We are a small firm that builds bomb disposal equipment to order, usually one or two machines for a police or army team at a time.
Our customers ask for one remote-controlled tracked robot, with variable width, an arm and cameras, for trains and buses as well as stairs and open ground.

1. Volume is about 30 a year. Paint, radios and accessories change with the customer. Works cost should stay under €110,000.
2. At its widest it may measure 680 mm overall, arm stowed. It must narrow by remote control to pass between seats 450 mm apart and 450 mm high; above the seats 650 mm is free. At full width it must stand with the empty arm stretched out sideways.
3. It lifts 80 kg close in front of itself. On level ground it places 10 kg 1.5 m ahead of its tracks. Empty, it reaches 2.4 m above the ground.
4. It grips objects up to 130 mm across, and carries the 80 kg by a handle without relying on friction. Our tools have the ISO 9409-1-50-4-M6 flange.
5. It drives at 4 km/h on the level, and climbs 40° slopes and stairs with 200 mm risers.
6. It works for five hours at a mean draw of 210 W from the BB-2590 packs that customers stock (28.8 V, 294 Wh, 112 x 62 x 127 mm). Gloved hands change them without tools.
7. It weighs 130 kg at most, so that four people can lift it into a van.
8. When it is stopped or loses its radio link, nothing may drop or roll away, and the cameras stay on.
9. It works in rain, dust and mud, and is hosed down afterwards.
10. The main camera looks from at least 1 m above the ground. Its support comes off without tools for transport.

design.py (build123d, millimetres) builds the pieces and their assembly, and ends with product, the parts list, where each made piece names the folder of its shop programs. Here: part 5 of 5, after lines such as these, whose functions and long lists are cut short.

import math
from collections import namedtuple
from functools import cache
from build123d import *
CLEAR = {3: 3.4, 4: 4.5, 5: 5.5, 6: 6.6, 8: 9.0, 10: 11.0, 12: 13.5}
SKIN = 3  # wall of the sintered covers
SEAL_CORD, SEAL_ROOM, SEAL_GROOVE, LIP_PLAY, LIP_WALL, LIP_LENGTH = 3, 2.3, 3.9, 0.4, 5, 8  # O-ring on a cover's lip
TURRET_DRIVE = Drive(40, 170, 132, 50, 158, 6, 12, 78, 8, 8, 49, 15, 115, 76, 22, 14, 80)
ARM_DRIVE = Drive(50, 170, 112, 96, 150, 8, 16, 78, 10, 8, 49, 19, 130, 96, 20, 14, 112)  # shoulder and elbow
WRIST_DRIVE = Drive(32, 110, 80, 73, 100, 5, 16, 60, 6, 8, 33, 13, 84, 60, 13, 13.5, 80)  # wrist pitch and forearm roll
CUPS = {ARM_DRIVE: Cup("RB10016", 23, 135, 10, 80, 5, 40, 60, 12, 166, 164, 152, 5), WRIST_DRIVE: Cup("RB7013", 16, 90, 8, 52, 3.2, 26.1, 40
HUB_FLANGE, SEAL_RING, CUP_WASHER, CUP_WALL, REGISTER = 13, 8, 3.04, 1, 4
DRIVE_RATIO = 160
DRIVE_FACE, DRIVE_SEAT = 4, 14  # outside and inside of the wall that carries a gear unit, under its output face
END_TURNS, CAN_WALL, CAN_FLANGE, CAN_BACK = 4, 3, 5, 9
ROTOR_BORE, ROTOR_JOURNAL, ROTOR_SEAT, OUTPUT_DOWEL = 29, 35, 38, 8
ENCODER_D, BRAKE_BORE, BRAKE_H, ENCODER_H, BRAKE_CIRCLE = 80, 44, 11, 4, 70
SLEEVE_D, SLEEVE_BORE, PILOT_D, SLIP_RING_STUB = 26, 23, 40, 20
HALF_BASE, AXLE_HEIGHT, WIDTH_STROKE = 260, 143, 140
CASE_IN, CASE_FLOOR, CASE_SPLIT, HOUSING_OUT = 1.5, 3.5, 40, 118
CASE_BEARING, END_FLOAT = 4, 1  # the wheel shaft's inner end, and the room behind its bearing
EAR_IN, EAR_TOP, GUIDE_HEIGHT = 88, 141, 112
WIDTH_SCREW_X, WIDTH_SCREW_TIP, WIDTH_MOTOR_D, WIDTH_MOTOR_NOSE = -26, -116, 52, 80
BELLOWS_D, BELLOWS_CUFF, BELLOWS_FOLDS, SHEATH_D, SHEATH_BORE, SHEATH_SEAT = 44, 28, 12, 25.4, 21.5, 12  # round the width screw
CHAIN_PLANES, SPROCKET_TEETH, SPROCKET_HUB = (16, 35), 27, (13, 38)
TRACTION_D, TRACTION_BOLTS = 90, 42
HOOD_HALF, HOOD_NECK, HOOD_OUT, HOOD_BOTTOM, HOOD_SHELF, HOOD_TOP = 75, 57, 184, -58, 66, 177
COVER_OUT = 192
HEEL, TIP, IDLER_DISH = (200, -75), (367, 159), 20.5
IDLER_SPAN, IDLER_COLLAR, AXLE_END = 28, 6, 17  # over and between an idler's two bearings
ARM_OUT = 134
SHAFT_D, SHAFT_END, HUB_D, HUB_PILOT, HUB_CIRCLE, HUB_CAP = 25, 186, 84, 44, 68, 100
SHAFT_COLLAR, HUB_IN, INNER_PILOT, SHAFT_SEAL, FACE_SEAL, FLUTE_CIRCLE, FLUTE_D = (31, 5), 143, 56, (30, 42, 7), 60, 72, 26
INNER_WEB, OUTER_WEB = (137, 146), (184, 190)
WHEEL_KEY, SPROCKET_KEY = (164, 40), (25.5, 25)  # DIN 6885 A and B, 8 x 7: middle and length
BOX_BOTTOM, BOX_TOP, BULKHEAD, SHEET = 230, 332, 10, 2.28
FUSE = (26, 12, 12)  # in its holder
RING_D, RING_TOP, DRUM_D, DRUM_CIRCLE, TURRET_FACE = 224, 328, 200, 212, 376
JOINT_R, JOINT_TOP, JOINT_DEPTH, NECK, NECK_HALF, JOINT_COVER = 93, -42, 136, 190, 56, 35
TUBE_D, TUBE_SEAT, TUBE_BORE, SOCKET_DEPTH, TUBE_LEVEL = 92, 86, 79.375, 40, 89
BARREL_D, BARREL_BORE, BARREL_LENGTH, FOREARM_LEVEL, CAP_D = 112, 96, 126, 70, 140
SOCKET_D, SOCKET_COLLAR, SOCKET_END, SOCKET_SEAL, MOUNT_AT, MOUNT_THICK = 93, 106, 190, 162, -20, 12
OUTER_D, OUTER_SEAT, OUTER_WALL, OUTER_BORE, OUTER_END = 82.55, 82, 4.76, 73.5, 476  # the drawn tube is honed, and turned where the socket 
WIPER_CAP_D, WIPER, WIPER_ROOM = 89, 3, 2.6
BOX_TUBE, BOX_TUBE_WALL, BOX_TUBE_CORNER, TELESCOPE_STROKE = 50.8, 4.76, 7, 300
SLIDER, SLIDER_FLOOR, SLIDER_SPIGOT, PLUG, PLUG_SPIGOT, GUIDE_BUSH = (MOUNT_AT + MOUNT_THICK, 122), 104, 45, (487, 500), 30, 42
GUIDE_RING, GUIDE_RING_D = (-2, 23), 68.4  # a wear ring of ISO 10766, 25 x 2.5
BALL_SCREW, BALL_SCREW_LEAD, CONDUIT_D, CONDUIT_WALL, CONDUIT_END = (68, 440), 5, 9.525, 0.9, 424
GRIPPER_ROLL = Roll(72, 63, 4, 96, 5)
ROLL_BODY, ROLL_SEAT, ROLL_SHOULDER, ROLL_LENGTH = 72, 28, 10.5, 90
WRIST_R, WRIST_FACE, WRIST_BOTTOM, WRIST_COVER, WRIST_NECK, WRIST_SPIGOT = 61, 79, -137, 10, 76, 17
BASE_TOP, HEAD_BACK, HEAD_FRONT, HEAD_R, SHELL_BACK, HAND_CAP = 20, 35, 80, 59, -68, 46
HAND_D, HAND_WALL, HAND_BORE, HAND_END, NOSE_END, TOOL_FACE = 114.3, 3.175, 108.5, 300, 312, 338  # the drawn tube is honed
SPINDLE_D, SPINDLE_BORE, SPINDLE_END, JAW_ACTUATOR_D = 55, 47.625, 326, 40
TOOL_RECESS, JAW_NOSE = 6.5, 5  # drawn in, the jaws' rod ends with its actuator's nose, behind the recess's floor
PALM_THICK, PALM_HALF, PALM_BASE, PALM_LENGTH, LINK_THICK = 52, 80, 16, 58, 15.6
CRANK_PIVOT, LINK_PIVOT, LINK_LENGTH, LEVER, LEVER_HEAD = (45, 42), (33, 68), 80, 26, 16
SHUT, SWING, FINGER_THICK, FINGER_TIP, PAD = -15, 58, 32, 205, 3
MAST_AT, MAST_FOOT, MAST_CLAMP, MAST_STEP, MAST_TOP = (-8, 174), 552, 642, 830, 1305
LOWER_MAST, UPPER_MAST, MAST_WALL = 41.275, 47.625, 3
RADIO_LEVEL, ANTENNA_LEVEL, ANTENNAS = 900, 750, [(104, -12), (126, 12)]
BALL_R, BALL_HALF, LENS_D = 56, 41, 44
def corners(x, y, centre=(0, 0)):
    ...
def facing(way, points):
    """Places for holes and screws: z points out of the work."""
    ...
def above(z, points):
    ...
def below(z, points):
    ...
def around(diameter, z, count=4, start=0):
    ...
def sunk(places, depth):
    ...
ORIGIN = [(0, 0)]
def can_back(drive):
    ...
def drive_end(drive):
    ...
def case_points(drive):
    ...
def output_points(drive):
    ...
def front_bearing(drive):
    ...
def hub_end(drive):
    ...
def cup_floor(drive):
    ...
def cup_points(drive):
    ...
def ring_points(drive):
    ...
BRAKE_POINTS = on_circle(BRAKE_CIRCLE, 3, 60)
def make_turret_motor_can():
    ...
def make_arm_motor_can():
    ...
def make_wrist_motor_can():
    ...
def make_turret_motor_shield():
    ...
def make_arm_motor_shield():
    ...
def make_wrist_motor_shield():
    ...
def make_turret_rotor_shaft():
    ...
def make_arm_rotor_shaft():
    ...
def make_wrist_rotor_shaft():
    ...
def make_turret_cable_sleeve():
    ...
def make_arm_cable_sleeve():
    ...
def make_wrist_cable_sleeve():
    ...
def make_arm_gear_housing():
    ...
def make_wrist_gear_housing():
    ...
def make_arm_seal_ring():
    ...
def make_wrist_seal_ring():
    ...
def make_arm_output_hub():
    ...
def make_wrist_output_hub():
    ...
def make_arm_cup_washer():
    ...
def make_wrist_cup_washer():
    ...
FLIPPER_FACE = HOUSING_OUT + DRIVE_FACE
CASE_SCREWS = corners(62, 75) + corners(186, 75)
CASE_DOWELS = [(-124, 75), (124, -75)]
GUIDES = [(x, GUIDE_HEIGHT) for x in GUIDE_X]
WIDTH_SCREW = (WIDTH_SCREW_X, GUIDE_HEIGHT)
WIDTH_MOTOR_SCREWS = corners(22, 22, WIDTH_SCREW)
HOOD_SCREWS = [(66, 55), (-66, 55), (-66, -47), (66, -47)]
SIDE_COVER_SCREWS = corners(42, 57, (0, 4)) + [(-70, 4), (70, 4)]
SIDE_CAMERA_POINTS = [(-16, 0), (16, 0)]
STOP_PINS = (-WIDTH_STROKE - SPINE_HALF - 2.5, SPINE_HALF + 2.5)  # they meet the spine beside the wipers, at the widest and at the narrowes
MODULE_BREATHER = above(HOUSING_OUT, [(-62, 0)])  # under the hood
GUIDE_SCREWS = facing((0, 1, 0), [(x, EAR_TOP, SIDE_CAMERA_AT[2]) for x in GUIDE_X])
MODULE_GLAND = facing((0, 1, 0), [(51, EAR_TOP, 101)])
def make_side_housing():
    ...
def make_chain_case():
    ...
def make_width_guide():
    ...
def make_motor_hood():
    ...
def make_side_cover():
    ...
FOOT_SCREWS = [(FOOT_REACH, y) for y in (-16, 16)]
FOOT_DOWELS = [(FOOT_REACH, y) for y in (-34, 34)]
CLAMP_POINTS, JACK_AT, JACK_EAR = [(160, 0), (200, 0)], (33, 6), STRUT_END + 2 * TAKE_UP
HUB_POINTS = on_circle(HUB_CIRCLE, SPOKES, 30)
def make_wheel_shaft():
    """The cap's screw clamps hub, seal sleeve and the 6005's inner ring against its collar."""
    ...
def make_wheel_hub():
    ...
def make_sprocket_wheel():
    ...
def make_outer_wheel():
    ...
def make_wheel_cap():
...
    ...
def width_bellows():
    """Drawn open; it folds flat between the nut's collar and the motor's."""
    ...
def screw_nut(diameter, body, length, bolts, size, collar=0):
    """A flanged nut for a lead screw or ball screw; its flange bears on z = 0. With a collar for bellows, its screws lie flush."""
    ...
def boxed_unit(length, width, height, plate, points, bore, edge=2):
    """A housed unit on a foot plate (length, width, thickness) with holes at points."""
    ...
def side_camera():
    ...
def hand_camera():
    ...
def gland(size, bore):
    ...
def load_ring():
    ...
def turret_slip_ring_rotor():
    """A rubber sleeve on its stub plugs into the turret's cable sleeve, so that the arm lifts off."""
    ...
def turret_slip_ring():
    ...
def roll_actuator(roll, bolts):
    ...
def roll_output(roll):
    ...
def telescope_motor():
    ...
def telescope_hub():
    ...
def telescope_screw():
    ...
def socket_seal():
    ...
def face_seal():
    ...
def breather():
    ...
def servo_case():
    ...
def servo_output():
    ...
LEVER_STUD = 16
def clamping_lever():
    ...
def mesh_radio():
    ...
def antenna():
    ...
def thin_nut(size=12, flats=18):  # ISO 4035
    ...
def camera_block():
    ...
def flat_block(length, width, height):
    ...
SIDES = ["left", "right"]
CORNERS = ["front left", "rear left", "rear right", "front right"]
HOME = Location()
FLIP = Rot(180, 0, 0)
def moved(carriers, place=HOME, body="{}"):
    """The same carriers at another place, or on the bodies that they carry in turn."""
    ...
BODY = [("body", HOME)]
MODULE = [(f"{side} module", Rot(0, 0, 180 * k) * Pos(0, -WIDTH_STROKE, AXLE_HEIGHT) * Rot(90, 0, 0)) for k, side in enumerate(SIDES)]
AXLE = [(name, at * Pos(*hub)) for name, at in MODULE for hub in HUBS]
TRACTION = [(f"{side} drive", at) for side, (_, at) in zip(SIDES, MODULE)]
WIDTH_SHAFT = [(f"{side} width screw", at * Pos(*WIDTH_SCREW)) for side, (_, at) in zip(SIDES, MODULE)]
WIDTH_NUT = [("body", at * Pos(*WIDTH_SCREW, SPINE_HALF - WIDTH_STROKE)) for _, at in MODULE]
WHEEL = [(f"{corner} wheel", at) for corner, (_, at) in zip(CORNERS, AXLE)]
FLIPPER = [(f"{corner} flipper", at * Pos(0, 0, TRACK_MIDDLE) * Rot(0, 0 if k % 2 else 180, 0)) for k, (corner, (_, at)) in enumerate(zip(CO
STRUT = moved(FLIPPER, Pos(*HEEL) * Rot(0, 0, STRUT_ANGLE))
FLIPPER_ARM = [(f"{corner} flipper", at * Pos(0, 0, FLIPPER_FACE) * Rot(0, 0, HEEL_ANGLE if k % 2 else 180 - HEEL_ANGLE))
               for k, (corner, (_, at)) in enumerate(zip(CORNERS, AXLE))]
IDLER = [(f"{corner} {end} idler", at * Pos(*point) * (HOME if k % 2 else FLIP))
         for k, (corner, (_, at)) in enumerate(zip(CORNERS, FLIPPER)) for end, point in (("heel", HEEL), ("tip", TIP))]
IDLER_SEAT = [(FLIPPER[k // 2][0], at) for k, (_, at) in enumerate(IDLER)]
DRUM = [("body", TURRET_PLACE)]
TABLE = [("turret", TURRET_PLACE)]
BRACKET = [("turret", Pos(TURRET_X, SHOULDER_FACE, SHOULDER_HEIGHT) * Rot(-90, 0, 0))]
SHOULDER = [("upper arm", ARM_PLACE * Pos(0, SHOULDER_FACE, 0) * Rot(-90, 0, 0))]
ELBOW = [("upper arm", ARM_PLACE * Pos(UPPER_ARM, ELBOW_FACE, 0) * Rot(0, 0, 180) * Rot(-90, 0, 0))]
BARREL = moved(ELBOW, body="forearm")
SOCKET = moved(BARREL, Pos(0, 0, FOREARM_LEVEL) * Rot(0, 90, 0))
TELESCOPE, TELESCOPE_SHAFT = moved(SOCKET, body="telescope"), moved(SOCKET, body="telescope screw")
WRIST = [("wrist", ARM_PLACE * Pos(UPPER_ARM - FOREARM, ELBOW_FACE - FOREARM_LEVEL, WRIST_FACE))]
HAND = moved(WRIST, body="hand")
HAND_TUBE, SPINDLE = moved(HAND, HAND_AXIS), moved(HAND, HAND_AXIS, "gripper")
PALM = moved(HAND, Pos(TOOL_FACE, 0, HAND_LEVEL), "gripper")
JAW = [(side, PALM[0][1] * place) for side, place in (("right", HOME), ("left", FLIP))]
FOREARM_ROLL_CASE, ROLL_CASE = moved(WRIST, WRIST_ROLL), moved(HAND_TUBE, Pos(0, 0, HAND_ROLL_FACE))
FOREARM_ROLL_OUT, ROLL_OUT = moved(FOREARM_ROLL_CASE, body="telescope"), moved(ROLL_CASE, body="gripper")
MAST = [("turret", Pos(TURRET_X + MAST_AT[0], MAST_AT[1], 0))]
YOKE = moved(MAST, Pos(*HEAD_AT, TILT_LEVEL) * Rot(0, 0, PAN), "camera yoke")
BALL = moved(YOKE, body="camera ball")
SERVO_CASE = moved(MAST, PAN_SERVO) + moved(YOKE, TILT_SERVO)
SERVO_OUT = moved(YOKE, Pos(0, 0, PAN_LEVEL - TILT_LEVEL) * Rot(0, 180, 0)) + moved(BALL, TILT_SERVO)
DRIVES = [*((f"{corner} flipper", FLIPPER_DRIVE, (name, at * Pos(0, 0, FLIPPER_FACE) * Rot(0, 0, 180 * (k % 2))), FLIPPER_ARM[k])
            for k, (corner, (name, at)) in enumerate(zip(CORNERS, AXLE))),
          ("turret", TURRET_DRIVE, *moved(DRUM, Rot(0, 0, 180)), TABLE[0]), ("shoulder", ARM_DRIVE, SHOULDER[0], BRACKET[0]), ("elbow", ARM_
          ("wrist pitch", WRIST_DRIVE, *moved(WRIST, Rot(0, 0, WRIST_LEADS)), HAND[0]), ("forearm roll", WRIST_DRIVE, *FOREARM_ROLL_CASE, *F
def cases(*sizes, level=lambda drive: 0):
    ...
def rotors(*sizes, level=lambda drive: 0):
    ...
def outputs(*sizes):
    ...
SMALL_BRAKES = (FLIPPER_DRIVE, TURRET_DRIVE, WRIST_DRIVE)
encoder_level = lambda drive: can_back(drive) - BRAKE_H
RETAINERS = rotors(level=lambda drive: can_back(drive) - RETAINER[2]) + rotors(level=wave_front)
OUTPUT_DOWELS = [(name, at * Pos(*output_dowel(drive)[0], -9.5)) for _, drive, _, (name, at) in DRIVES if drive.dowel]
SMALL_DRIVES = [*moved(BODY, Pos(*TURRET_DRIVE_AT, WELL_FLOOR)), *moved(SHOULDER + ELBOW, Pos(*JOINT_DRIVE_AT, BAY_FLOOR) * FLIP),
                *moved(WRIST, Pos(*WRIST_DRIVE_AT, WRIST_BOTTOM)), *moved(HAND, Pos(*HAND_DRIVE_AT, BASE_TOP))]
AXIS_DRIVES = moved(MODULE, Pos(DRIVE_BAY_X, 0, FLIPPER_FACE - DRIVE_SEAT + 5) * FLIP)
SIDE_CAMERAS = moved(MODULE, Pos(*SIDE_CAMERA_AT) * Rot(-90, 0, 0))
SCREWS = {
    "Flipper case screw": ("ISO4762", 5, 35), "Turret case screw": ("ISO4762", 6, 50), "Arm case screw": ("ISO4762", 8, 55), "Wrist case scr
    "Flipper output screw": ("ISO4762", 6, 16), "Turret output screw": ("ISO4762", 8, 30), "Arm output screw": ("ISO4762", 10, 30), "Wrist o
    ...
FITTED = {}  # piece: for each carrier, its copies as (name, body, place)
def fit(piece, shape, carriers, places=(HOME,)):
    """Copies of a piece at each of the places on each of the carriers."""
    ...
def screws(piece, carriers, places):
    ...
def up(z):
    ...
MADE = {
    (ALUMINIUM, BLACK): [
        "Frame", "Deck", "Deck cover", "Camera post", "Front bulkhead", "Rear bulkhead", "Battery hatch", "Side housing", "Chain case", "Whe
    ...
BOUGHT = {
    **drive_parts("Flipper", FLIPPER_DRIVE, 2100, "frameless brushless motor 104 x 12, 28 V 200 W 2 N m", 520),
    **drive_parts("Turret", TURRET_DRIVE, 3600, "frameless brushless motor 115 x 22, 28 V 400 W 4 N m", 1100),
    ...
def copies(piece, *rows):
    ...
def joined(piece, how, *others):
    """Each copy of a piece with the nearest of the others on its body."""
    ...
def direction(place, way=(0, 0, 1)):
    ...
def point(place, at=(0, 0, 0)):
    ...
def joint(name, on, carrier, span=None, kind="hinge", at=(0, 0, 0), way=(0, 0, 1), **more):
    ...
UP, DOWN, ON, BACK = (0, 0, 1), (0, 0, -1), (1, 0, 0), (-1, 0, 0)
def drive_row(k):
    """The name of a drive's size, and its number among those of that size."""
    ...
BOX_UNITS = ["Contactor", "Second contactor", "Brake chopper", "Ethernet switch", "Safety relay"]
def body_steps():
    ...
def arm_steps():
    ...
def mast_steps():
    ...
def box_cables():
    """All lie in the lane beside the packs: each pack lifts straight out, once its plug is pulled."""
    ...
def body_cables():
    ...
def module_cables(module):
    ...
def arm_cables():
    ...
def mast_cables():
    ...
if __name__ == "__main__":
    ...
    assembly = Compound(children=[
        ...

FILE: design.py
        *fit("Turret reducer", reducer_case(TURRET_DRIVE), cases(TURRET_DRIVE)),  # Turret reducer
        *fit("Turret reducer output", reducer_output(TURRET_DRIVE), outputs(TURRET_DRIVE)),  # Turret reducer output
        *fit("Turret wave generator", wave_generator(TURRET_DRIVE), rotors(TURRET_DRIVE)),  # Turret wave generator
        *fit("Turret seal", output_seal(TURRET_DRIVE), cases(TURRET_DRIVE)),  # Turret seal
        *fit("Turret motor can", make_turret_motor_can(), cases(TURRET_DRIVE)),  # Turret motor can
        *fit("Turret motor shield", make_turret_motor_shield(), cases(TURRET_DRIVE)),  # Turret motor shield
        *fit("Turret stator", stator(TURRET_DRIVE), cases(TURRET_DRIVE)),  # Turret stator
        *fit("Turret rotor", rotor(TURRET_DRIVE), rotors(TURRET_DRIVE)),  # Turret rotor
        *fit("Turret rotor shaft", make_turret_rotor_shaft(), rotors(TURRET_DRIVE)),  # Turret rotor shaft
        *fit("Turret cable sleeve", make_turret_cable_sleeve(), outputs(TURRET_DRIVE)),  # Turret cable sleeve
        *screws("Turret case screw", cases(TURRET_DRIVE), below(-TURRET_DRIVE.length - CAN_FLANGE, case_points(TURRET_DRIVE))),  # Turret case screw
        *screws("Turret output screw", outputs(TURRET_DRIVE), above(TURRET_DRIVE.grip, output_points(TURRET_DRIVE))),  # Turret output screw
        *fit("Arm reducer", circular_spline(ARM_DRIVE), cases(ARM_DRIVE)),  # Arm reducer
        *fit("Arm reducer output", flexspline(ARM_DRIVE), outputs(ARM_DRIVE)),  # Arm reducer output
        *fit("Arm wave generator", wave_generator(ARM_DRIVE), rotors(ARM_DRIVE)),  # Arm wave generator
        *fit("Arm gear housing", make_arm_gear_housing(), cases(ARM_DRIVE)),  # Arm gear housing
        *fit("Arm output hub", make_arm_output_hub(), outputs(ARM_DRIVE)),  # Arm output hub
        *fit("Arm output bearing outer ring", outer_ring(CUPS[ARM_DRIVE].bearing), cases(ARM_DRIVE), up(hub_end(ARM_DRIVE))),  # Arm output bearing outer ring
        *fit("Arm output bearing inner ring", inner_ring(CUPS[ARM_DRIVE].bearing), outputs(ARM_DRIVE), up(hub_end(ARM_DRIVE))),  # Arm output bearing inner ring
        *fit("Arm cup washer", make_arm_cup_washer(), outputs(ARM_DRIVE), up(hub_end(ARM_DRIVE) - CUP_WASHER)),  # Arm cup washer
        *screws("Arm cup screw", outputs(ARM_DRIVE), below(cup_floor(ARM_DRIVE), cup_points(ARM_DRIVE))),  # Arm cup screw
        *fit("Arm seal ring", make_arm_seal_ring(), cases(ARM_DRIVE)),  # Arm seal ring
        *screws("Arm ring screw", cases(ARM_DRIVE), above(-DRIVE_FACE, ring_points(ARM_DRIVE))),  # Arm ring screw
        *fit("Arm seal", output_seal(ARM_DRIVE), cases(ARM_DRIVE)),  # Arm seal
        *fit("Arm motor can", make_arm_motor_can(), cases(ARM_DRIVE)),  # Arm motor can
        *fit("Arm motor shield", make_arm_motor_shield(), cases(ARM_DRIVE)),  # Arm motor shield
        *fit("Arm stator", stator(ARM_DRIVE), cases(ARM_DRIVE)),  # Arm stator
        *fit("Arm rotor", rotor(ARM_DRIVE), rotors(ARM_DRIVE)),  # Arm rotor
        *fit("Arm rotor shaft", make_arm_rotor_shaft(), rotors(ARM_DRIVE)),  # Arm rotor shaft
        *fit("Arm cable sleeve", make_arm_cable_sleeve(), outputs(ARM_DRIVE)),  # Arm cable sleeve
        *screws("Arm case screw", cases(ARM_DRIVE), below(-ARM_DRIVE.length - CAN_FLANGE, case_points(ARM_DRIVE))),  # Arm case screw
        *screws("Arm output screw", outputs(ARM_DRIVE), above(ARM_DRIVE.grip, output_points(ARM_DRIVE))),  # Arm output screw
        *fit("Output dowel", dowel(OUTPUT_DOWEL, 20), OUTPUT_DOWELS),  # Output dowel
        *fit("Wrist reducer", circular_spline(WRIST_DRIVE), cases(WRIST_DRIVE)),  # Wrist reducer
        *fit("Wrist reducer output", flexspline(WRIST_DRIVE), outputs(WRIST_DRIVE)),  # Wrist reducer output
        *fit("Wrist wave generator", wave_generator(WRIST_DRIVE), rotors(WRIST_DRIVE)),  # Wrist wave generator
        *fit("Wrist gear housing", make_wrist_gear_housing(), cases(WRIST_DRIVE)),  # Wrist gear housing
        *fit("Wrist output hub", make_wrist_output_hub(), outputs(WRIST_DRIVE)),  # Wrist output hub
        *fit("Wrist output bearing outer ring", outer_ring(CUPS[WRIST_DRIVE].bearing), cases(WRIST_DRIVE), up(hub_end(WRIST_DRIVE))),  # Wrist output bearing outer ring
        *fit("Wrist output bearing inner ring", inner_ring(CUPS[WRIST_DRIVE].bearing), outputs(WRIST_DRIVE), up(hub_end(WRIST_DRIVE))),  # Wrist output bearing inner ring
        *fit("Wrist cup washer", make_wrist_cup_washer(), outputs(WRIST_DRIVE), up(hub_end(WRIST_DRIVE) - CUP_WASHER)),  # Wrist cup washer
        *screws("Wrist cup screw", outputs(WRIST_DRIVE), below(cup_floor(WRIST_DRIVE), cup_points(WRIST_DRIVE))),  # Wrist cup screw
        *fit("Wrist seal ring", make_wrist_seal_ring(), cases(WRIST_DRIVE)),  # Wrist seal ring
        *screws("Wrist ring screw", cases(WRIST_DRIVE), above(-DRIVE_FACE, ring_points(WRIST_DRIVE))),  # Wrist ring screw
        *fit("Wrist seal", output_seal(WRIST_DRIVE), cases(WRIST_DRIVE)),  # Wrist seal
        *fit("Wrist motor can", make_wrist_motor_can(), cases(WRIST_DRIVE)),  # Wrist motor can
        *fit("Wrist motor shield", make_wrist_motor_shield(), cases(WRIST_DRIVE)),  # Wrist motor shield
        *fit("Wrist stator", stator(WRIST_DRIVE), cases(WRIST_DRIVE)),  # Wrist stator
        *fit("Wrist rotor", rotor(WRIST_DRIVE), rotors(WRIST_DRIVE)),  # Wrist rotor
        *fit("Wrist rotor shaft", make_wrist_rotor_shaft(), rotors(WRIST_DRIVE)),  # Wrist rotor shaft
        *fit("Wrist cable sleeve", make_wrist_cable_sleeve(), outputs(WRIST_DRIVE)),  # Wrist cable sleeve
        *screws("Wrist case screw", cases(WRIST_DRIVE), below(-WRIST_DRIVE.length - CAN_FLANGE, case_points(WRIST_DRIVE))),  # Wrist case screw
        *screws("Wrist output screw", HAND, above(WRIST_DRIVE.grip, output_points(WRIST_DRIVE))),  # Wrist output screw
        *fit("Rotor bearing outer ring", outer_ring("6807"), cases(level=can_back)),  # Rotor bearing outer ring
        *fit("Rotor bearing inner ring", inner_ring("6807"), rotors(level=can_back)),  # Rotor bearing inner ring
        *fit("Shield bearing outer ring", outer_ring("6807"), cases(level=front_bearing)),  # Shield bearing outer ring
        *fit("Shield bearing inner ring", inner_ring("6807"), rotors(level=front_bearing)),  # Shield bearing inner ring
        *fit("Rotor retaining ring", retaining_ring(), RETAINERS),  # Rotor retaining ring
        *fit("Brake", screwed_ring(TURRET_DRIVE.brake, BRAKE_H), cases(*SMALL_BRAKES, level=can_back)),  # Brake
        *fit("Brake hub", brake_hub(), rotors(*SMALL_BRAKES, level=can_back)),  # Brake hub
        *fit("Arm brake", screwed_ring(ARM_DRIVE.brake, BRAKE_H), cases(ARM_DRIVE, level=can_back)),  # Arm brake
        *fit("Arm brake hub", brake_hub(), rotors(ARM_DRIVE, level=can_back)),  # Arm brake hub
        *fit("Encoder", screwed_ring(ENCODER_D, ENCODER_H), cases(level=encoder_level)),  # Encoder
        *fit("Encoder ring", ring(ROTOR_JOURNAL + 0.05, BRAKE_BORE - 0.6, -ENCODER_H, 0), rotors(level=encoder_level)),  # Encoder ring
        *screws("Brake screw", cases(level=drive_end), below(0, BRAKE_POINTS)),  # Brake screw
        *fit("Servo drive", boxed_unit(32, 28, 16, (32, 48, 3), small_drive_points((0, 0)), CLEAR[3], 1), SMALL_DRIVES),  # Servo drive
        *screws("Small drive screw", SMALL_DRIVES, above(3, small_drive_points((0, 0)))),  # Small drive screw
        # Side modules
        *fit("Side housing", make_side_housing(), MODULE),  # Side housing
        *fit("Chain case", make_chain_case(), MODULE),  # Chain case
        *fit("Case dowel", dowel(6, 20), MODULE, above(CASE_SPLIT - 11, CASE_DOWELS)),  # Case dowel
        *screws("Chain case screw", MODULE, below(CASE_IN + 10, CASE_SCREWS)),  # Chain case screw
        *fit("Traction motor", traction_motor(), MODULE),  # Traction motor
        *fit("Traction motor shaft", traction_shaft(), TRACTION),  # Traction motor shaft
        *screws("Traction motor screw", MODULE, above(HOUSING_OUT + 8, corners(TRACTION_BOLTS, TRACTION_BOLTS))),  # Traction motor screw
        *fit("Motor sprocket", sprocket(CHAIN_PLANES), TRACTION),  # Motor sprocket
        *fit("Sprocket washer", ring(8.4, 32, 11, 13), TRACTION),  # Sprocket washer
        *screws("Sprocket screw", TRACTION, below(11, ORIGIN)),  # Sprocket screw
        *fit("Chain", chain(), MODULE, [Pos(-HALF_BASE, 0, CHAIN_PLANES[0]), Pos(0, 0, CHAIN_PLANES[1])]),  # Chain
        *fit("Chain tensioner", chain_tensioner(), MODULE, [Pos(side * HALF_BASE / 2, 0, z) for side, z in zip((-1, 1), CHAIN_PLANES)]),  # Chain tensioner
        *fit("Four-axis drive", boxed_unit(84, 60, 24, (84, 84, 3), corners(36, 36), CLEAR[4]), AXIS_DRIVES),  # Four-axis drive
        *screws("Axis drive screw", AXIS_DRIVES, above(3, corners(36, 36))),  # Axis drive screw
        *fit("Width guide", make_width_guide(), MODULE, [Pos(*at) for at in GUIDES]),  # Width guide
        *screws("Guide screw", MODULE, sunk(GUIDE_SCREWS, 2)),  # Guide screw
        *fit("Stop pin", dowel(5, 50), MODULE, facing((0, 1, 0), [(x, y - 25, z) for z in STOP_PINS for x, y in GUIDES])),  # Stop pin
        *fit("Width motor", width_motor(), MODULE, [Pos(*WIDTH_SCREW)]),  # Width motor
        *screws("Width motor screw", MODULE, above(HOUSING_OUT, WIDTH_MOTOR_SCREWS)),  # Width motor screw
        *fit("Width screw", round_part((0, WIDTH_SCREW_TIP), (20, WIDTH_SCREW_TIP, 2), (20, WIDTH_MOTOR_NOSE - 4), (22, WIDTH_MOTOR_NOSE - 4), (22, 96), (0, 96)), WIDTH_SHAFT),  # Width screw
        *fit("Width nut", screw_nut(20, 30, 36, 21, 5, BELLOWS_CUFF), WIDTH_NUT),  # Width nut
        *screws("Width nut screw", WIDTH_NUT, above(6, [(-21, 0), (21, 0)])),  # Width nut screw
        *fit("Width bellows", width_bellows(), MODULE, [Pos(*WIDTH_SCREW)]),  # Width bellows
        *fit("Module breather", breather(), MODULE, MODULE_BREATHER),  # Module breather
        *fit("Lead grommet", lead_grommet(), MODULE),  # Lead grommet
        *fit("Motor hood", make_motor_hood(), MODULE),  # Motor hood
        *fit("Side cover", make_side_cover(), MODULE),  # Side cover
        *screws("Hood screw", MODULE, above(HOOD_OUT - 5.5, HOOD_SCREWS)),  # Hood screw
        *fit("Hood insert", ring(3, 4, -6, 0), MODULE, above(HOOD_OUT, SIDE_COVER_SCREWS)),  # Hood insert
        *screws("Side cover screw", MODULE, above(COVER_OUT - 3.5, SIDE_COVER_SCREWS)),  # Side cover screw

        *fit("Side camera", side_camera(), SIDE_CAMERAS),  # Side camera
        *screws("Side camera screw", SIDE_CAMERAS, above(12, SIDE_CAMERA_POINTS)),  # Side camera screw
        *fit("Module gland", gland(16, 10), MODULE, MODULE_GLAND),  # Module gland
        # Wheels and flippers
        *fit("Wheel shaft", make_wheel_shaft(), WHEEL),  # Wheel shaft
        *fit("Sprocket key", square_key(SPROCKET_KEY[1]), WHEEL, up(SPROCKET_KEY[0])),  # Sprocket key
        *fit("Wheel sprocket", sprocket(CHAIN_PLANES[:1]), [(name, at * Pos(0, 0, sum(CHAIN_PLANES)) * FLIP if k % 2 else at) for k, (name, at) in enumerate(WHEEL)]),  # Wheel sprocket
        *fit("Case bearing outer ring", outer_ring("6905"), AXLE, up(CASE_BEARING)),  # Case bearing outer ring
        *fit("Case bearing inner ring", inner_ring("6905"), WHEEL, up(CASE_BEARING)),  # Case bearing inner ring
        *fit("Wheel bearing outer ring", outer_ring("6005"), FLIPPER_ARM),  # Wheel bearing outer ring
        *fit("Wheel bearing inner ring", inner_ring("6005"), WHEEL, up(FLIPPER_FACE)),  # Wheel bearing inner ring
        *fit("Seal sleeve", ring(SHAFT_D - 0.01, SHAFT_SEAL[0], ARM_OUT, HUB_IN, 0.2), WHEEL),  # Seal sleeve
        *fit("Shaft seal", ring(*SHAFT_SEAL[:2], -SHAFT_SEAL[2], 0, 0.5), FLIPPER_ARM, up(HUB_IN - 1 - FLIPPER_FACE)),  # Shaft seal
        *fit("Flipper arm seal", face_seal(), FLIPPER_ARM),  # Flipper arm seal
        *fit("Wheel key", parallel_key(WHEEL_KEY[1]), WHEEL, up(WHEEL_KEY[0])),  # Wheel key
        *fit("Wheel hub", make_wheel_hub(), WHEEL),  # Wheel hub
        *fit("Sprocket wheel", make_sprocket_wheel(), WHEEL),  # Sprocket wheel
        *fit("Outer wheel", make_outer_wheel(), WHEEL),  # Outer wheel
        *screws("Wheel screw", WHEEL, above(OUTER_WEB[1], HUB_POINTS)),  # Wheel screw
        *fit("Wheel cap", make_wheel_cap(), WHEEL),  # Wheel cap
        *screws("Wheel cap screw", WHEEL, up(SHAFT_END + 11)),  # Wheel cap screw
        *fit("Flipper arm", make_flipper_arm(), FLIPPER_ARM),  # Flipper arm
        *fit("Flipper strut", make_flipper_strut(), STRUT),  # Flipper strut
        *fit("Strut dowel", dowel(10, 32), FLIPPER_ARM, above(-1, FOOT_DOWELS)),  # Strut dowel
        *screws("Strut screw", FLIPPER_ARM, below(6.5, FOOT_SCREWS)),  # Strut screw
        *fit("Track tensioner", make_track_tensioner(), STRUT),  # Track tensioner
        *fit("Tensioner washer", ring(8.4, 16, 0, 1.6), STRUT, above(IDLER_SPAN / 2, CLAMP_POINTS)),  # Tensioner washer
        *screws("Tensioner screw", STRUT, above(IDLER_SPAN / 2 + 1.6, CLAMP_POINTS)),  # Tensioner screw
        *screws("Jack screw", STRUT, facing((-1, 0, 0), [(JACK_EAR - SCREWS["Jack screw"][2], *JACK_AT)])),  # Jack screw
        *fit("Idler bearing outer ring", outer_ring("6202"), IDLER_SEAT, up(IDLER_COLLAR / 2) + up(-IDLER_SPAN / 2)),  # Idler bearing outer ring
        *fit("Idler bearing inner ring", inner_ring("6202"), IDLER, up(IDLER_COLLAR / 2) + up(-IDLER_SPAN / 2)),  # Idler bearing inner ring
        *fit("Idler axle", make_idler_axle(), IDLER),  # Idler axle
        *fit("Idler", make_idler(), IDLER, [HOME, FLIP]),  # Idler
        *screws("Idler screw", IDLER, above(IDLER_DISH, ORIGIN) + below(-IDLER_DISH, ORIGIN)),  # Idler screw
        *fit("Track", make_track(), FLIPPER),  # Track
        *fit("Track cord", track_cord(), FLIPPER),  # Track cord
        # Turret
        *fit("Load ring", load_ring(), DRUM),  # Load ring
        *fit("Turret drum", make_turret_drum(), DRUM),  # Turret drum
        *screws("Drum screw", DRUM, above(RING_TOP + 7 - TURRET_FACE, DRUM_POINTS)),  # Drum screw
        *fit("Turret slip ring", turret_slip_ring(), BODY, [Pos(*TURRET_AXIS, WELL_FLOOR)]),  # Turret slip ring
        *fit("Turret slip ring rotor", turret_slip_ring_rotor(), TABLE),  # Turret slip ring rotor
        *fit("Slip ring coupling", ring(SLIP_RING_STUB, SLEEVE_BORE + 0.5, 2, 12, 0.5), TABLE, up(drive_end(TURRET_DRIVE))),  # Slip ring coupling
        *screws("Slip ring screw", BODY, above(WELL_FLOOR + 3, SLIP_RING_SCREWS)),  # Slip ring screw
        *fit("Turret table", make_turret_table(), TABLE),  # Turret table
        *fit("Table cover", make_table_cover(), TABLE, up(TABLE_THICK)),  # Table cover
        *screws("Table cover screw", TABLE, above(TABLE_THICK + SHEET, TABLE_COVER_SCREWS)),  # Table cover screw
        *fit("Mast plug", round_part((0, -8), (12, -8), (12, 0), (17, 0), (17, 5), (14, 5), (14, 14), (16, 14), (16, 34, 1), (11, 44), (0, 44)), TABLE, MAST_PLUG),  # Mast plug
        *fit("Shoulder bracket", make_shoulder_bracket(), BRACKET),  # Shoulder bracket
        *screws("Bracket screw", TABLE, below(9, BRACKET_SCREWS)),  # Bracket screw
        *fit("Bracket cover", make_bracket_cover(), BRACKET, up(BRACKET_THICK)),  # Bracket cover
        *screws("Bracket cover screw", BRACKET, above(BRACKET_THICK + SHEET, BRACKET_COVER_SCREWS)),  # Bracket cover screw
        # Upper arm and forearm
        *fit("Joint housing", make_joint_housing(), SHOULDER + ELBOW),  # Joint housing
        *fit("Upper arm tube", make_upper_arm_tube(), SHOULDER, [Pos(NECK - SOCKET_DEPTH, 0, -TUBE_LEVEL) * Rot(0, 90, 0)]),  # Upper arm tube
        *screws("Tube screw", SHOULDER + ELBOW, TUBE_SCREWS),  # Tube screw
        *fit("Joint cover", make_joint_cover(), SHOULDER + ELBOW),  # Joint cover
        *fit("Joint seal", cover_seal(joint_room, -JOINT_DEPTH), SHOULDER + ELBOW),  # Joint seal
        *screws("Joint cover screw", SHOULDER + ELBOW, below(-JOINT_DEPTH - 4, JOINT_COVER_SCREWS)),  # Joint cover screw
        *fit("Elbow barrel", make_elbow_barrel(), BARREL),  # Elbow barrel
        *fit("Elbow cap", make_elbow_cap(), BARREL),  # Elbow cap
        *fit("Elbow seal", cover_seal(barrel_room, BARREL_LENGTH - LIP_LENGTH), BARREL),  # Elbow seal
        *screws("Elbow cap screw", BARREL, above(BARREL_LENGTH + 11, CAP_SCREWS)),  # Elbow cap screw
        *fit("Forearm socket", make_forearm_socket(), SOCKET),  # Forearm socket
        *screws("Socket screw", SOCKET, SOCKET_SCREWS),  # Socket screw
        *fit("Socket seal", socket_seal(), SOCKET),  # Socket seal
        *fit("Breather", breather(), BARREL, BREATHER),  # Breather
        *fit("Forearm fuse", flat_block(*FUSE), ELBOW, [Pos(*FOREARM_FUSE_AT, BAY_FLOOR) * FLIP]),  # Forearm fuse
        *fit("Outer tube", make_outer_tube(), SOCKET),  # Outer tube
        *fit("Telescope bush", make_telescope_bush(), SOCKET),  # Telescope bush
        *fit("Telescope wiper", make_telescope_wiper(), SOCKET, up(OUTER_END + WIPER_ROOM - WIPER)),  # Telescope wiper
        *fit("Wiper cap", make_wiper_cap(), SOCKET),  # Wiper cap
        *screws("Bush screw", SOCKET, BUSH_SCREWS),  # Bush screw
        *screws("Telescope stop screw", SOCKET, STOP_SCREWS),  # Telescope stop screw
        *fit("Telescope mount", make_telescope_mount(), SOCKET),  # Telescope mount
        *screws("Telescope mount screw", SOCKET, sunk(MOUNT_SCREWS, MOUNT_SINK)),  # Telescope mount screw
        *fit("Telescope motor", telescope_motor(), SOCKET),  # Telescope motor
        *fit("Telescope motor hub", telescope_hub(), TELESCOPE_SHAFT),  # Telescope motor hub
        *screws("Telescope motor screw", SOCKET, below(MOUNT_AT, TELESCOPE_MOTOR_SCREWS)),  # Telescope motor screw
        *fit("Telescope screw", telescope_screw(), TELESCOPE_SHAFT),  # Telescope screw
        *screws("Telescope hub screw", TELESCOPE_SHAFT, below(SLIDER[0] + 1, ORIGIN)),  # Telescope hub screw
        *fit("Telescope nut", screw_nut(16, 28, 30, NUT_BOLTS, 5), TELESCOPE, [Pos(0, 0, SLIDER_FLOOR) * Rot(0, 0, NUT_ANGLE) * FLIP]),  # Telescope nut
        *screws("Telescope nut screw", TELESCOPE, below(SLIDER_FLOOR - 6, TELESCOPE_NUT_SCREWS)),  # Telescope nut screw
        *fit("Telescope slider", make_telescope_slider(), TELESCOPE),  # Telescope slider
        *fit("Slider ring", ring(GUIDE_RING_D, GUIDE_RING_D + 5, *GUIDE_RING, 0.4), TELESCOPE),  # Slider ring
        *fit("Cable conduit", make_cable_conduit(), TELESCOPE, [Pos(*TELESCOPE_CABLE)]),  # Cable conduit
        *screws("Slider screw", TELESCOPE, SLIDER_SCREWS),  # Slider screw
        *fit("Inner tube", make_inner_tube(), TELESCOPE),  # Inner tube
        *fit("Telescope plug", make_telescope_plug(), TELESCOPE),  # Telescope plug
        *screws("Plug screw", TELESCOPE, PLUG_SCREWS),  # Plug screw
        *screws("Plug flange screw", TELESCOPE, below(PLUG[1] - PLUG_GRIP, output_points(WRIST_DRIVE))),  # Plug flange screw
        # Wrist and hand
        *fit("Roll housing", make_roll_housing(), FOREARM_ROLL_CASE),  # Roll housing
        *screws("Forearm roll screw", FOREARM_ROLL_CASE, ROLL_SCREWS),  # Forearm roll screw
        *fit("Roll actuator", roll_actuator(GRIPPER_ROLL, GRIPPER_ROLL_BOLTS), ROLL_CASE),  # Roll actuator
        *fit("Roll actuator output", roll_output(GRIPPER_ROLL), ROLL_OUT),  # Roll actuator output
        *screws("Roll case screw", ROLL_CASE, above(-ROLL_SHOULDER - GRIPPER_ROLL.sink, GRIPPER_ROLL_BOLTS)),  # Roll case screw
        *fit("Wrist housing", make_wrist_housing(), WRIST),  # Wrist housing
        *fit("Wrist cover", make_wrist_cover(), WRIST),  # Wrist cover
        *fit("Wrist cover seal", cover_seal(wrist_room, WRIST_BOTTOM), WRIST),  # Wrist cover seal
        *fit("Hand fuse", flat_block(*FUSE), WRIST, [Pos(*HAND_FUSE_AT, WRIST_BOTTOM - WRIST_COVER + SKIN)]),  # Hand fuse
        *fit("Cover insert", ring(3, 4, -6, 0), WRIST, above(WRIST_BOTTOM, small_drive_points(WRIST_DRIVE_AT))),  # Cover insert
        *screws("Wrist cover screw", WRIST, below(WRIST_BOTTOM - 5, WRIST_COVER_SCREWS)),  # Wrist cover screw
        *fit("Hand base", make_hand_base(), HAND),  # Hand base
        *fit("Hand bulkhead", make_hand_bulkhead(), HAND_TUBE),  # Hand bulkhead
        *screws("Hand bulkhead screw", HAND, below(7, HEAD_BOLTS)),  # Hand bulkhead screw
        *fit("Hand shell", make_hand_shell(), HAND_TUBE),  # Hand shell
        *screws("Shell screw", HAND_TUBE, sunk(SHELL_SCREWS, -SKIN - SHELL_PLAY)),  # Shell screw
        *fit("Cap insert", ring(4, 5, -6, 0), HAND_TUBE, below(SHELL_BACK, HAND_CAP_SCREWS)),  # Cap insert
        *fit("Hand cap", make_hand_cap(), HAND_TUBE),  # Hand cap
        *screws("Hand cap screw", HAND_TUBE, below(SHELL_BACK - 4, HAND_CAP_SCREWS)),  # Hand cap screw
        *fit("Hand slip ring", round_part((0, -24), (24, -24, 1), (24, 0), (19.9, 0), (19.9, 10, 1), (12.1, 10), (12.1, -18), (0, -18)), HAND_TUBE, up(HAND_ROLL_FACE - ROLL_LENGTH)),  # Hand slip ring
        *fit("Hand slip ring rotor", round_part((0, -17.9), (12, -17.9), (12, 11), (19.9, 11), (19.9, 32, 1), (0, 32)), SPINDLE, up(HAND_ROLL_FACE - ROLL_LENGTH)),  # Hand slip ring rotor
        *fit("Hand tube", make_hand_tube(), HAND_TUBE),  # Hand tube
        *fit("Hand nose", make_hand_nose(), HAND_TUBE),  # Hand nose
        *screws("Hand tube screw", HAND_TUBE, HAND_TUBE_SCREWS),  # Hand tube screw
        *fit("Nose bearing outer ring", outer_ring("6811"), HAND_TUBE, up(HAND_END)),  # Nose bearing outer ring
        *fit("Nose bearing inner ring", inner_ring("6811"), SPINDLE, up(HAND_END)),  # Nose bearing inner ring
        *fit("Gripper spindle", make_gripper_spindle(), SPINDLE),  # Gripper spindle
        *screws("Spindle screw", SPINDLE, above(HAND_ROLL_FACE + 8, roll_points(GRIPPER_ROLL))),  # Spindle screw
        *fit("Tool flange", make_tool_flange(), SPINDLE),  # Tool flange
        *screws("Tool flange screw", SPINDLE, FLANGE_SCREWS),  # Tool flange screw
        # Gripper
        *fit("Jaw actuator", round_part((0, -150), (JAW_ACTUATOR_D, -150, 2), (JAW_ACTUATOR_D, 0), (20, 0), (20, JAW_NOSE), (12.1, JAW_NOSE), (12.1, -60), (0, -60)), SPINDLE, up(SPINDLE_END)),  # Jaw actuator
        *fit("Jaw actuator rod", round_part((0, -62), (12, -62), (12, 0), (8, 0), (8, -16), (0, -16)), moved(SPINDLE, body="crosshead"), up(SPINDLE_END + JAW_NOSE)),  # Jaw actuator rod
        *fit("Rod extension", make_rod_extension(), moved(SPINDLE, body="crosshead")),  # Rod extension
        *fit("Tool dowel", dowel(6, 12), SPINDLE, above(TOOL_FACE - 6, [(25, 0)])),  # Tool dowel
        *fit("Hand camera plug", round_part((0, -13.5), (6.8, -13.5), (6.8, -8), (8, -8), (8, 0), (10, 0), (10, 3), (9, 3), (9, 8), (10, 8), (10, 24, 1), (6, 28), (0, 28)), SPINDLE, HAND_CAMERA_PLUG),  # Hand camera plug
        *fit("Palm", make_palm(), PALM),  # Palm
        *screws("Palm screw", PALM, PALM_SCREWS),  # Palm screw
        *fit("Palm pin", dowel(8, 50), PALM, above(-25, PALM_PINS)),  # Palm pin
        *fit("Crosshead", make_crosshead(), moved(PALM, Pos(LEVER_TIP[0], 0, 0), "crosshead")),  # Crosshead
        *screws("Crosshead screw", moved(PALM, body="crosshead"), facing((1, 0, 0), [(LEVER_TIP[0] + CROSSHEAD_HALF, 0, 0)])),  # Crosshead screw
        *fit("Jaw crank", make_jaw_crank(), moved(JAW, Pos(*CRANK_PIVOT) * Rot(0, 0, SHUT), "{} crank")),  # Jaw crank
        *fit("Jaw link", make_jaw_link(), moved(JAW, Pos(*LINK_PIVOT) * Rot(0, 0, SHUT), "{} link")),  # Jaw link
        *fit("Finger", make_finger(), moved(JAW, body="{} finger")),  # Finger
        *fit("Finger pin", dowel(8, 32), moved(JAW, body="{} finger"), above(-16, [KNUCKLE, HEEL_PIN])),  # Finger pin
        *fit("Finger pad", make_finger_pad(), moved(JAW, Rot(-90, 0, 0), "{} finger")),  # Finger pad
        *fit("Hand camera", hand_camera(), PALM, up(PALM_THICK / 2)),  # Hand camera
        *screws("Hand camera screw", PALM, above(PALM_THICK / 2 + 4, HAND_CAMERA_SCREWS)),  # Hand camera screw
        # Mast
        *fit("Mast foot", make_mast_foot(), MAST),  # Mast foot
        *screws("Mast foot screw", MAST, MAST_FOOT_BOLTS),  # Mast foot screw
        *fit("Mast grommet", ring(7, 18.5, -10, 0, 0.5), MAST, up(MAST_FOOT)),  # Mast grommet
        *fit("Mast key", dowel(6, 12), MAST, sunk(MAST_KEY, 12)),  # Mast key
        *fit("Clamping lever", clamping_lever(), MAST, [Pos(0, LOWER_MAST / 2 + LEVER_STUD, MAST_LEVER[0].position.Z) * Rot(-90, 0, 0) * Rot(0, 0, 205)]),  # Clamping lever
        *fit("Lower mast", make_lower_mast(), MAST),  # Lower mast
        *fit("Upper mast", make_upper_mast(), MAST),  # Upper mast
        *screws("Mast screw", MAST, STEP_SCREWS),  # Mast screw
        *fit("Antenna bracket", make_antenna_bracket(), MAST, up(ANTENNA_LEVEL)),  # Antenna bracket
        *fit("Radio bracket", make_radio_bracket(), MAST, up(RADIO_LEVEL)),  # Radio bracket
        *screws("Bracket set screw", MAST, around(LOWER_MAST + 12, ANTENNA_LEVEL + 5, 1, 180) + around(UPPER_MAST + 12, RADIO_LEVEL + 6, 1, 180)),  # Bracket set screw
        *fit("Mesh radio", mesh_radio(), MAST, up(RADIO_LEVEL)),  # Mesh radio
        *screws("Radio screw", MAST, above(RADIO_LEVEL + 12, RADIO_SCREWS)),  # Radio screw
        *fit("Antenna", antenna(), MAST, [Pos(*at) for at in ANTENNAS]),  # Antenna
        *fit("Antenna nut", thin_nut(), MAST, below(ANTENNA_LEVEL, ANTENNAS)),  # Antenna nut
        *fit("Head hood", make_head_hood(), MAST),  # Head hood
        *fit("Cable bush", ring(11.5, 14.54, -8, 0, 0.3), moved(MAST, around(UPPER_MAST + 4, RADIO_LEVEL + 32, 1)[0]) + moved(SOCKET, Pos(*MOUNT_BUSH_AT, MOUNT_AT) * FLIP)),  # Cable bush
        *screws("Head screw", MAST, HEAD_SCREWS),  # Head screw
        *fit("Camera servo", servo_case(), SERVO_CASE),  # Camera servo
        *fit("Camera servo output", servo_output(), SERVO_OUT),  # Camera servo output
        *screws("Servo case screw", SERVO_CASE, below(-SERVO_H - 6, SERVO_POINTS)),  # Servo case screw
        *screws("Servo output screw", SERVO_OUT, above(6, SERVO_OUT_POINTS)),  # Servo output screw
        *fit("Camera yoke", make_camera_yoke(), YOKE),  # Camera yoke
        *fit("Yoke plug", make_yoke_plug(), YOKE),  # Yoke plug
        *fit("Tilt pin", dowel(8, 26), YOKE, facing((0, -1, 0), [(0, BALL_LID - 3, 0)])),  # Tilt pin
        *fit("Camera ball", make_camera_ball(), BALL),  # Camera ball
        *fit("Ball insert", ring(4, 5, -6, 0), BALL, sunk(BALL_SCREWS, 4)),  # Ball insert
        *fit("Ball lid", make_ball_lid(), BALL),  # Ball lid
        *screws("Ball lid screw", BALL, BALL_SCREWS),  # Ball lid screw
        *fit("Zoom camera", camera_block(), BALL),  # Zoom camera
        *screws("Zoom camera screw", BALL, below(-26, ZOOM_SCREWS)),  # Zoom camera screw
        *fit("Camera window", ring(0, LENS_D, 0, 3), BALL, [Pos(BALL_R - 10, 0, 0) * Rot(0, 90, 0)]),  # Camera window
        *fit("Infrared lamp", flat_block(12, 40, 3), BALL, [LAMP_PLACE]),  # Infrared lamp
    ])

    ALL_DRIVES = [(name, *drive_row(k)) for k, (name, *_) in enumerate(DRIVES)]
    RATINGS = {"Flipper": (178, 484), "Turret": (382, 841), "Arm": (688, 1534), "Wrist": (178, 484)}  # N m, of the strain wave gears
    SPEEDS = {"turret": 25, "shoulder": 12, "elbow": 15, "wrist pitch": 25, "forearm roll": 25}
    UNFOLDED = {"after": {"elbow": 120}}
    BEDDED = [("Deck", "Frame", "Front bulkhead"), ("Load ring", "Deck", "Turret drum"), ("Battery tray", "Front bulkhead", "Rear bulkhead"),
              ("Box lid", "Battery tray", "Front bulkhead", "Rear bulkhead"), ("Chain case", "Side housing"), ("Traction motor", "Side housing"),
              ("Table cover", "Turret table", "Shoulder bracket"), ("Bracket cover", "Shoulder bracket", "Turret table"), ("Mast foot", "Shoulder bracket"),
              ("Shoulder bracket", "Turret table"), ("Camera post", "Deck cover"),
              ("Loudspeaker", "Deck cover"), ("Satellite receiver", "Battery hatch"), ("Belly plate", "Frame"), ("Tether socket", "Battery tray"), *[(unit, "Battery tray") for unit in BOX_UNITS],
              ("Hand shell", "Hand cap", "Hand bulkhead", "Hand base"), ("Hand base", "Wrist output hub"), ("Telescope plug", "Wrist output hub"), ("Turret table", "Turret reducer output"),
              ("Ball lid", "Camera ball"), ("Roll housing", "Wrist housing"), ("Arm gear housing", "Joint housing", "Arm seal ring"), ("Wrist seal ring", "Wrist gear housing")]
    FINGERTIPS = point(PALM[0][1], (FINGER_TIP - 30, 0, 0))

    product = {
        "name": "Variable-width tracked bomb disposal robot",
        "yearly": 30,
        "pieces": {**{piece: {"folder": piece.lower().replace(" ", "_"), "material": material, "finish": finish} for (material, finish), names in MADE.items() for piece in names},
                   **BOUGHT},
        "bodies": {body: [name for piece in FITTED for name, on, _ in copies(piece) if on == body]
                   for body in dict.fromkeys(on for piece in FITTED for _, on, _ in copies(piece))},
        "joins": [
            *joined("Guide bush", "press", "Frame"), *joined("Guide wiper", "press", "Frame"), *joined("Screw sheath", "glue", "Frame"), *joined("Width bellows", "press", "Width motor"),
            *joined("Width guide", "press", "Side housing"), *joined("Stop pin", "press", "Width guide"),
            *joined("Deck gasket", "glue", "Deck cover"), *joined("Hatch gasket", "glue", "Battery hatch"), *joined("Battery nest", "glue", "Battery tray"),
            *joined("Battery pad", "glue", "Battery hatch"), *joined("Battery", "rests", "Battery tray"), *joined("Battery plug", "press", "Battery"), *joined("Case dowel", "press", "Side housing"),
            *joined("Lead grommet", "press", "Side housing"), *joined("Chain tensioner", "snap", "Chain"), *joined("Output dowel", "press", "Turret reducer output", "Arm output hub", "Wrist output hub"),
            # Screws hold those of the next two lines; between them lies a flange sealant that stays soft and parts again, not a glue
            *[join for piece, *others in BEDDED for other in others for join in joined(piece, "glue", other)],
            *joined("Driving camera", "glue", "Frame", "Rear bulkhead"), *joined("Camera servo", "glue", "Head hood", "Camera yoke"), *joined("Camera servo output", "glue", "Camera yoke", "Camera ball"), *joined("Arm output hub", "glue", "Shoulder bracket", "Elbow barrel"),
            ["Wrist gear housing-1", "Wrist housing-1", "glue"], ["Wrist gear housing-2", "Roll housing-1", "glue"],
            *[join for size in RATINGS for join in (
                *joined(f"{size} stator", "glue", f"{size} motor can"), *joined(f"{size} rotor", "glue", f"{size} rotor shaft"),
                *joined(f"{size} wave generator", "press", f"{size} rotor shaft"), *joined(f"{size} motor shield", "press", f"{size} motor can"),
                *joined(f"{size} seal", "press", {"Flipper": "Side housing", "Turret": "Turret drum"}.get(size, f"{size} seal ring")))],
            *joined("Turret cable sleeve", "press", "Turret reducer output"),
            *[join for size in ("Arm", "Wrist") for piece in ("cable sleeve", "output bearing inner ring") for join in joined(f"{size} {piece}", "press", f"{size} output hub")],
            *joined("Rotor bearing outer ring", "press", *[f"{size} motor can" for size in RATINGS]),
            *[join for piece, how in (("Rotor bearing inner ring", "press"), ("Shield bearing inner ring", "press"), ("Brake hub", "glue"), ("Arm brake hub", "glue"), ("Encoder ring", "glue"))
              for join in joined(piece, how, *[f"{size} rotor shaft" for size in RATINGS])],
            *joined("Wheel bearing outer ring", "press", "Flipper arm"), *joined("Shaft seal", "press", "Flipper arm"), *joined("Seal sleeve", "press", "Wheel shaft"),
            *joined("Case bearing inner ring", "press", "Wheel shaft"), *joined("Wheel bearing inner ring", "press", "Wheel shaft"),
            *joined("Strut dowel", "press", "Flipper strut"), *joined("Track", "overmould", "Track cord"),
            *[[name, f"{('Flipper strut', 'Track tensioner')[row % 2]}-{row // 2 + 1}", "press"] for row in range(len(IDLER)) for name, _, _ in copies("Idler bearing outer ring", row)],
            *joined("Slip ring coupling", "glue", "Turret slip ring rotor"), *joined("Slip ring coupling", "press", "Turret cable sleeve"),
            *joined("Upper arm tube", "glue", "Joint housing"), ["Upper arm tube-1", "Joint housing-2", "glue"],
            *joined("Forearm socket", "weld", "Elbow barrel"), *joined("Cable conduit", "glue", "Telescope slider"), *joined("Mast key", "press", "Mast foot"),
            *joined("Telescope wiper", "glue", "Wiper cap"), *joined("Forearm fuse", "glue", "Joint housing"), *joined("Hand fuse", "glue", "Wrist cover"),
            *joined("Hand slip ring", "glue", "Roll actuator"), *joined("Hand slip ring rotor", "glue", "Roll actuator output"),
            *joined("Nose bearing outer ring", "press", "Hand nose"), *joined("Nose bearing inner ring", "press", "Gripper spindle"),
            *joined("Tool dowel", "press", "Palm"), *joined("Palm pin", "press", "Palm"),
            *joined("Finger pin", "press", "Finger"), *joined("Finger pad", "glue", "Finger"), *joined("Cap insert", "press", "Hand shell"),
            *joined("Cover insert", "press", "Wrist cover"), *joined("Hood insert", "press", "Motor hood"), *joined("Ball insert", "press", "Camera ball"), *joined("Tilt pin", "glue", "Camera yoke"), *joined("Yoke plug", "glue", "Camera yoke"),
            *joined("Cable bush", "press", "Upper mast", "Telescope mount"), *joined("Mast grommet", "press", "Mast foot"), *joined("Bulkhead bush", "press", "Front bulkhead"),
            *joined("Camera grommet", "press", "Rear bulkhead"),
            *[join for piece in ("Camera window", "Infrared lamp") for join in joined(piece, "glue", "Camera ball")]],

        "joints": [
            *[entry for k, side in enumerate(SIDES) for entry in (
                joint(f"{side} width", "body", MODULE[k], [0, WIDTH_STROKE], "slide", (*GUIDES[0], 0), DOWN),
                joint(f"{side} width screw", MODULE[k][0], WIDTH_SHAFT[k], at=(0, 0, EAR_IN)), joint(f"{side} drive", MODULE[k][0], TRACTION[k], at=(0, 0, 60)))],
            *[entry for k, corner in enumerate(CORNERS) for entry in (
                joint(f"{corner} flipper", AXLE[k][0], FLIPPER[k], [-115, 95]), joint(f"{corner} wheel", AXLE[k][0], WHEEL[k], at=(0, 0, 8)))],
            *[joint(body, FLIPPER[k // 2][0], (body, at)) for k, (body, at) in enumerate(IDLER)],
            joint("turret", "body", TABLE[0], [-180, 180]), joint("shoulder", "turret", SHOULDER[0], [-18, 168], way=DOWN, **UNFOLDED),
            joint("elbow", "upper arm", BARREL[0], [0, 340], way=DOWN),
            joint("telescope", "forearm", TELESCOPE[0], [0, TELESCOPE_STROKE], "slide", (0, 0, OUTER_END), **UNFOLDED),
            joint("telescope screw", "forearm", TELESCOPE_SHAFT[0], at=(0, 0, BALL_SCREW[0])),
            joint("forearm roll", "telescope", FOREARM_ROLL_CASE[0], [-180, 180], **UNFOLDED), joint("wrist pitch", "wrist", HAND[0], [0, 280], way=DOWN, **UNFOLDED),
            joint("gripper roll", "hand", ROLL_OUT[0], after={"elbow": 120, "wrist pitch": 90}),
            joint("jaws", "gripper", moved(PALM, body="crosshead")[0], [0, round(JAW_STROKE, 2)], "slide", way=ON),
            *[entry for k, (side, at) in enumerate(JAW) for entry in (
                joint(f"{side} crank", "gripper", (f"{side} crank", at), [0, SWING], at=(*CRANK_PIVOT, 0)),
                joint(f"{side} link", "gripper", (f"{side} link", at), [0, SWING], at=(*LINK_PIVOT, 0)),
                joint(f"{side} finger", f"{side} crank", (f"{side} finger", at), [-SWING, 0], at=(*KNUCKLE, 0)))],
            joint("camera pan", "turret", SERVO_OUT[0], [-175, 180], way=DOWN), joint("camera tilt", "camera yoke", BALL[0], [-15, 75], way=(0, 1, 0)),
            *[joint(f"{name} rotor", on, (f"{name} rotor", at), at=(0, 0, can_back(drive))) for name, drive, (on, at), _ in DRIVES]],
        "stops": [
            *[stop for k, side in enumerate(SIDES) for stop in (
                {"joint": f"{side} width", "at": 0, "between": [f"Stop pin-{4 * k + 1}", "Frame-1"]},
                {"joint": f"{side} width", "at": WIDTH_STROKE, "between": [f"Stop pin-{4 * k + 3}", "Frame-1"]})],
            {"joint": "telescope", "at": 0, "between": ["Telescope slider-1", "Telescope mount-1"]},
            {"joint": "telescope", "at": TELESCOPE_STROKE, "between": ["Telescope slider-1", "Telescope stop screw-1"]},
            {"joint": "jaws", "at": 0, "between": ["Finger pad-1", "Finger pad-2"]}],
        "slings": [[f"Width bellows-{k + 1}", "body", MODULE[k][0]] for k in range(2)],
        "loops": [loop for side, at in JAW for loop in (
            {"between": [f"{side} link", f"{side} finger"], "at": point(at, (*HEEL_PIN, 0)), "axis": direction(at)},
            {"between": ["crosshead", f"{side} crank"], "type": "slot", "at": point(at, (*LEVER_TIP, 0)), "axis": direction(at), "along": direction(at, (0, 1, 0))})],
        "couples": [
            *[{"follows": f"{name} rotor", "drive": name, "ratio": -DRIVE_RATIO, "between": [f"{size} wave generator-{row + 1}", f"{size} reducer output-{row + 1}"], "unit": True}
              for name, size, row in ALL_DRIVES],
            *[{"follows": f"{side} width screw", "drive": f"{side} width", "ratio": 360 / 4, "between": [f"Width screw-{k + 1}", f"Width nut-{k + 1}"], "unit": True}
              for k, side in enumerate(SIDES)],
            {"follows": "telescope screw", "drive": "telescope", "ratio": -360 / BALL_SCREW_LEAD, "between": ["Telescope screw-1", "Telescope nut-1"], "unit": True},
            *[{"follows": f"{corner} wheel", "drive": f"{SIDES[k // 2]} drive", "between": [f"Wheel sprocket-{k + 1}", f"Motor sprocket-{k // 2 + 1}"], "belt": f"Chain-{k + 1}"}
              for k, corner in enumerate(CORNERS)],
            *[{"follows": body, "drive": f"{CORNERS[k // 2]} wheel", "between": [f"Idler-{2 * k + 2}", f"Sprocket wheel-{k // 2 + 1}"], "belt": f"Track-{k // 2 + 1}"}
              for k, (body, _) in enumerate(IDLER)]],
        "drives": [
            *[{"joint": name, "by": [f"{size} stator-{row + 1}", f"{size} rotor-{row + 1}"], "rated": RATINGS[size][0], "peak": RATINGS[size][1], "speed": SPEEDS.get(name, 20), "brake": True}
              for name, size, row in ALL_DRIVES],
            *[entry for k, side in enumerate(SIDES) for entry in (
                {"joint": f"{side} drive", "by": [f"Traction motor-{k + 1}", f"Traction motor shaft-{k + 1}"], "rated": 80, "peak": 150, "speed": 640, "brake": True},
                {"joint": f"{side} width", "by": [f"Width motor-{k + 1}", f"Width screw-{k + 1}"], "rated": 1500, "peak": 2500, "speed": 25})],
            {"joint": "telescope", "by": ["Telescope motor-1", "Telescope motor hub-1"], "rated": 2000, "peak": 4000, "speed": 40, "brake": True},
            {"joint": "gripper roll", "by": ["Roll actuator-1", "Roll actuator output-1"], "rated": 80, "peak": 160, "speed": 60, "brake": True},
            {"joint": "jaws", "by": ["Jaw actuator-1", "Jaw actuator rod-1"], "rated": 5000, "peak": 7000, "speed": 8},
            *[{"joint": name, "by": [f"Camera servo-{k + 1}", f"Camera servo output-{k + 1}"], "rated": 2, "peak": 4, "speed": 60} for k, name in enumerate(("camera pan", "camera tilt"))]],
        # 28.8 V, 40 A lasting and 72 A in pulses: four BB-2590 packs, each on a 20 A fuse, through the 60 A main fuse and two contactors in series to the fuse block;
        # from there on 30 A fuses to the side modules and a 25 A fuse to the turret. The drives limit their current to what the packs give. The second contactor
        # precharges the drives, and behind it a chopper burns what braking returns. The packs are charged off the robot.
        # 12 V, two rails of 5 A from the power board, on a 10 A fuse ahead of the contactors. A, 48 W, through the computer: itself, Ethernet switch, loudspeaker,
        # thermal and rear cameras and receiver; the tether's socket is a port of the switch. B, 46 W, through the fuse block: the other cameras, lamps, load ring, radio and camera servos.
        # Stop circuit, 28.8 V from the main switch on a 1 A fuse: each contact of the stop button is a channel of the safety relay, which works one coil with each,
        # reads both mirror contacts, drops when the radio link or the operator's stop says so, and needs a reset. Then the drives are dead and the brakes fall.
        # Side modules: a grey loop each (supply and CAN) to the four-axis drive, and from it to the traction, width and two flipper motors, their brakes and encoders.
        # Arm: one trunk (supply, 12 V, CAN, Ethernet) through the turret's slip ring and the hollow shafts, from servo drive to servo drive: turret; shoulder;
        # elbow and telescope; forearm roll and wrist pitch; gripper roll. Its supply cores are 2.5 mm2 to the elbow, 1.5 mm2 behind the forearm's 15 A fuse, and
        # 0.75 mm2 behind the hand's 7.5 A fuse. A second slip ring feeds the jaw actuator and, on a lead beside it, the gripper's camera.
        # Mast: 12 V and the second Ethernet channel from the turret's plug to the radio, and on through both camera servos to the camera and its lamp.
        "cables": [*box_cables(), *body_cables(), *module_cables(MODULE[0]), *module_cables(MODULE[1]), *arm_cables(), *mast_cables()],
        "tools": [{"on": "Finger-1", "at": FINGERTIPS, "payload_kg": 80}],
        "order": [*body_steps(), *arm_steps(), *mast_steps()],
        "show": [{"move": {"left drive": 200, "right drive": -200, "elbow": 50, "left width": 40, "right width": 40, "camera pan": -70}, "seconds": 1},
                 {"move": {"shoulder": 75, "elbow": 95, "wrist pitch": 90, "left width": 0, "right width": 0, "front left flipper": 25, "front right flipper": 25}, "seconds": 1.2},
                 {"move": {"shoulder": 104, "elbow": 110, "telescope": 250, "forearm roll": 90, "jaws": 25, "camera tilt": 30, "front left flipper": 0, "front right flipper": 0},
                  "seconds": 1.4},
                 {"move": {"jaws": 8, "gripper roll": 90}, "seconds": 0.6},
                 {"move": {"shoulder": 70, "elbow": 100, "telescope": 0, "turret": -60, "rear left flipper": 20, "rear right flipper": 20, "camera tilt": 10}, "seconds": 1.4}],
        "spec": {"grams": 130000, "size": [None, 680, None], "volts": 28.8, "watts": 210, "run_hours": 5, "use": "vehicle, outdoor", "mates": [["Tool flange-1", "PCD 50"]]},
    }
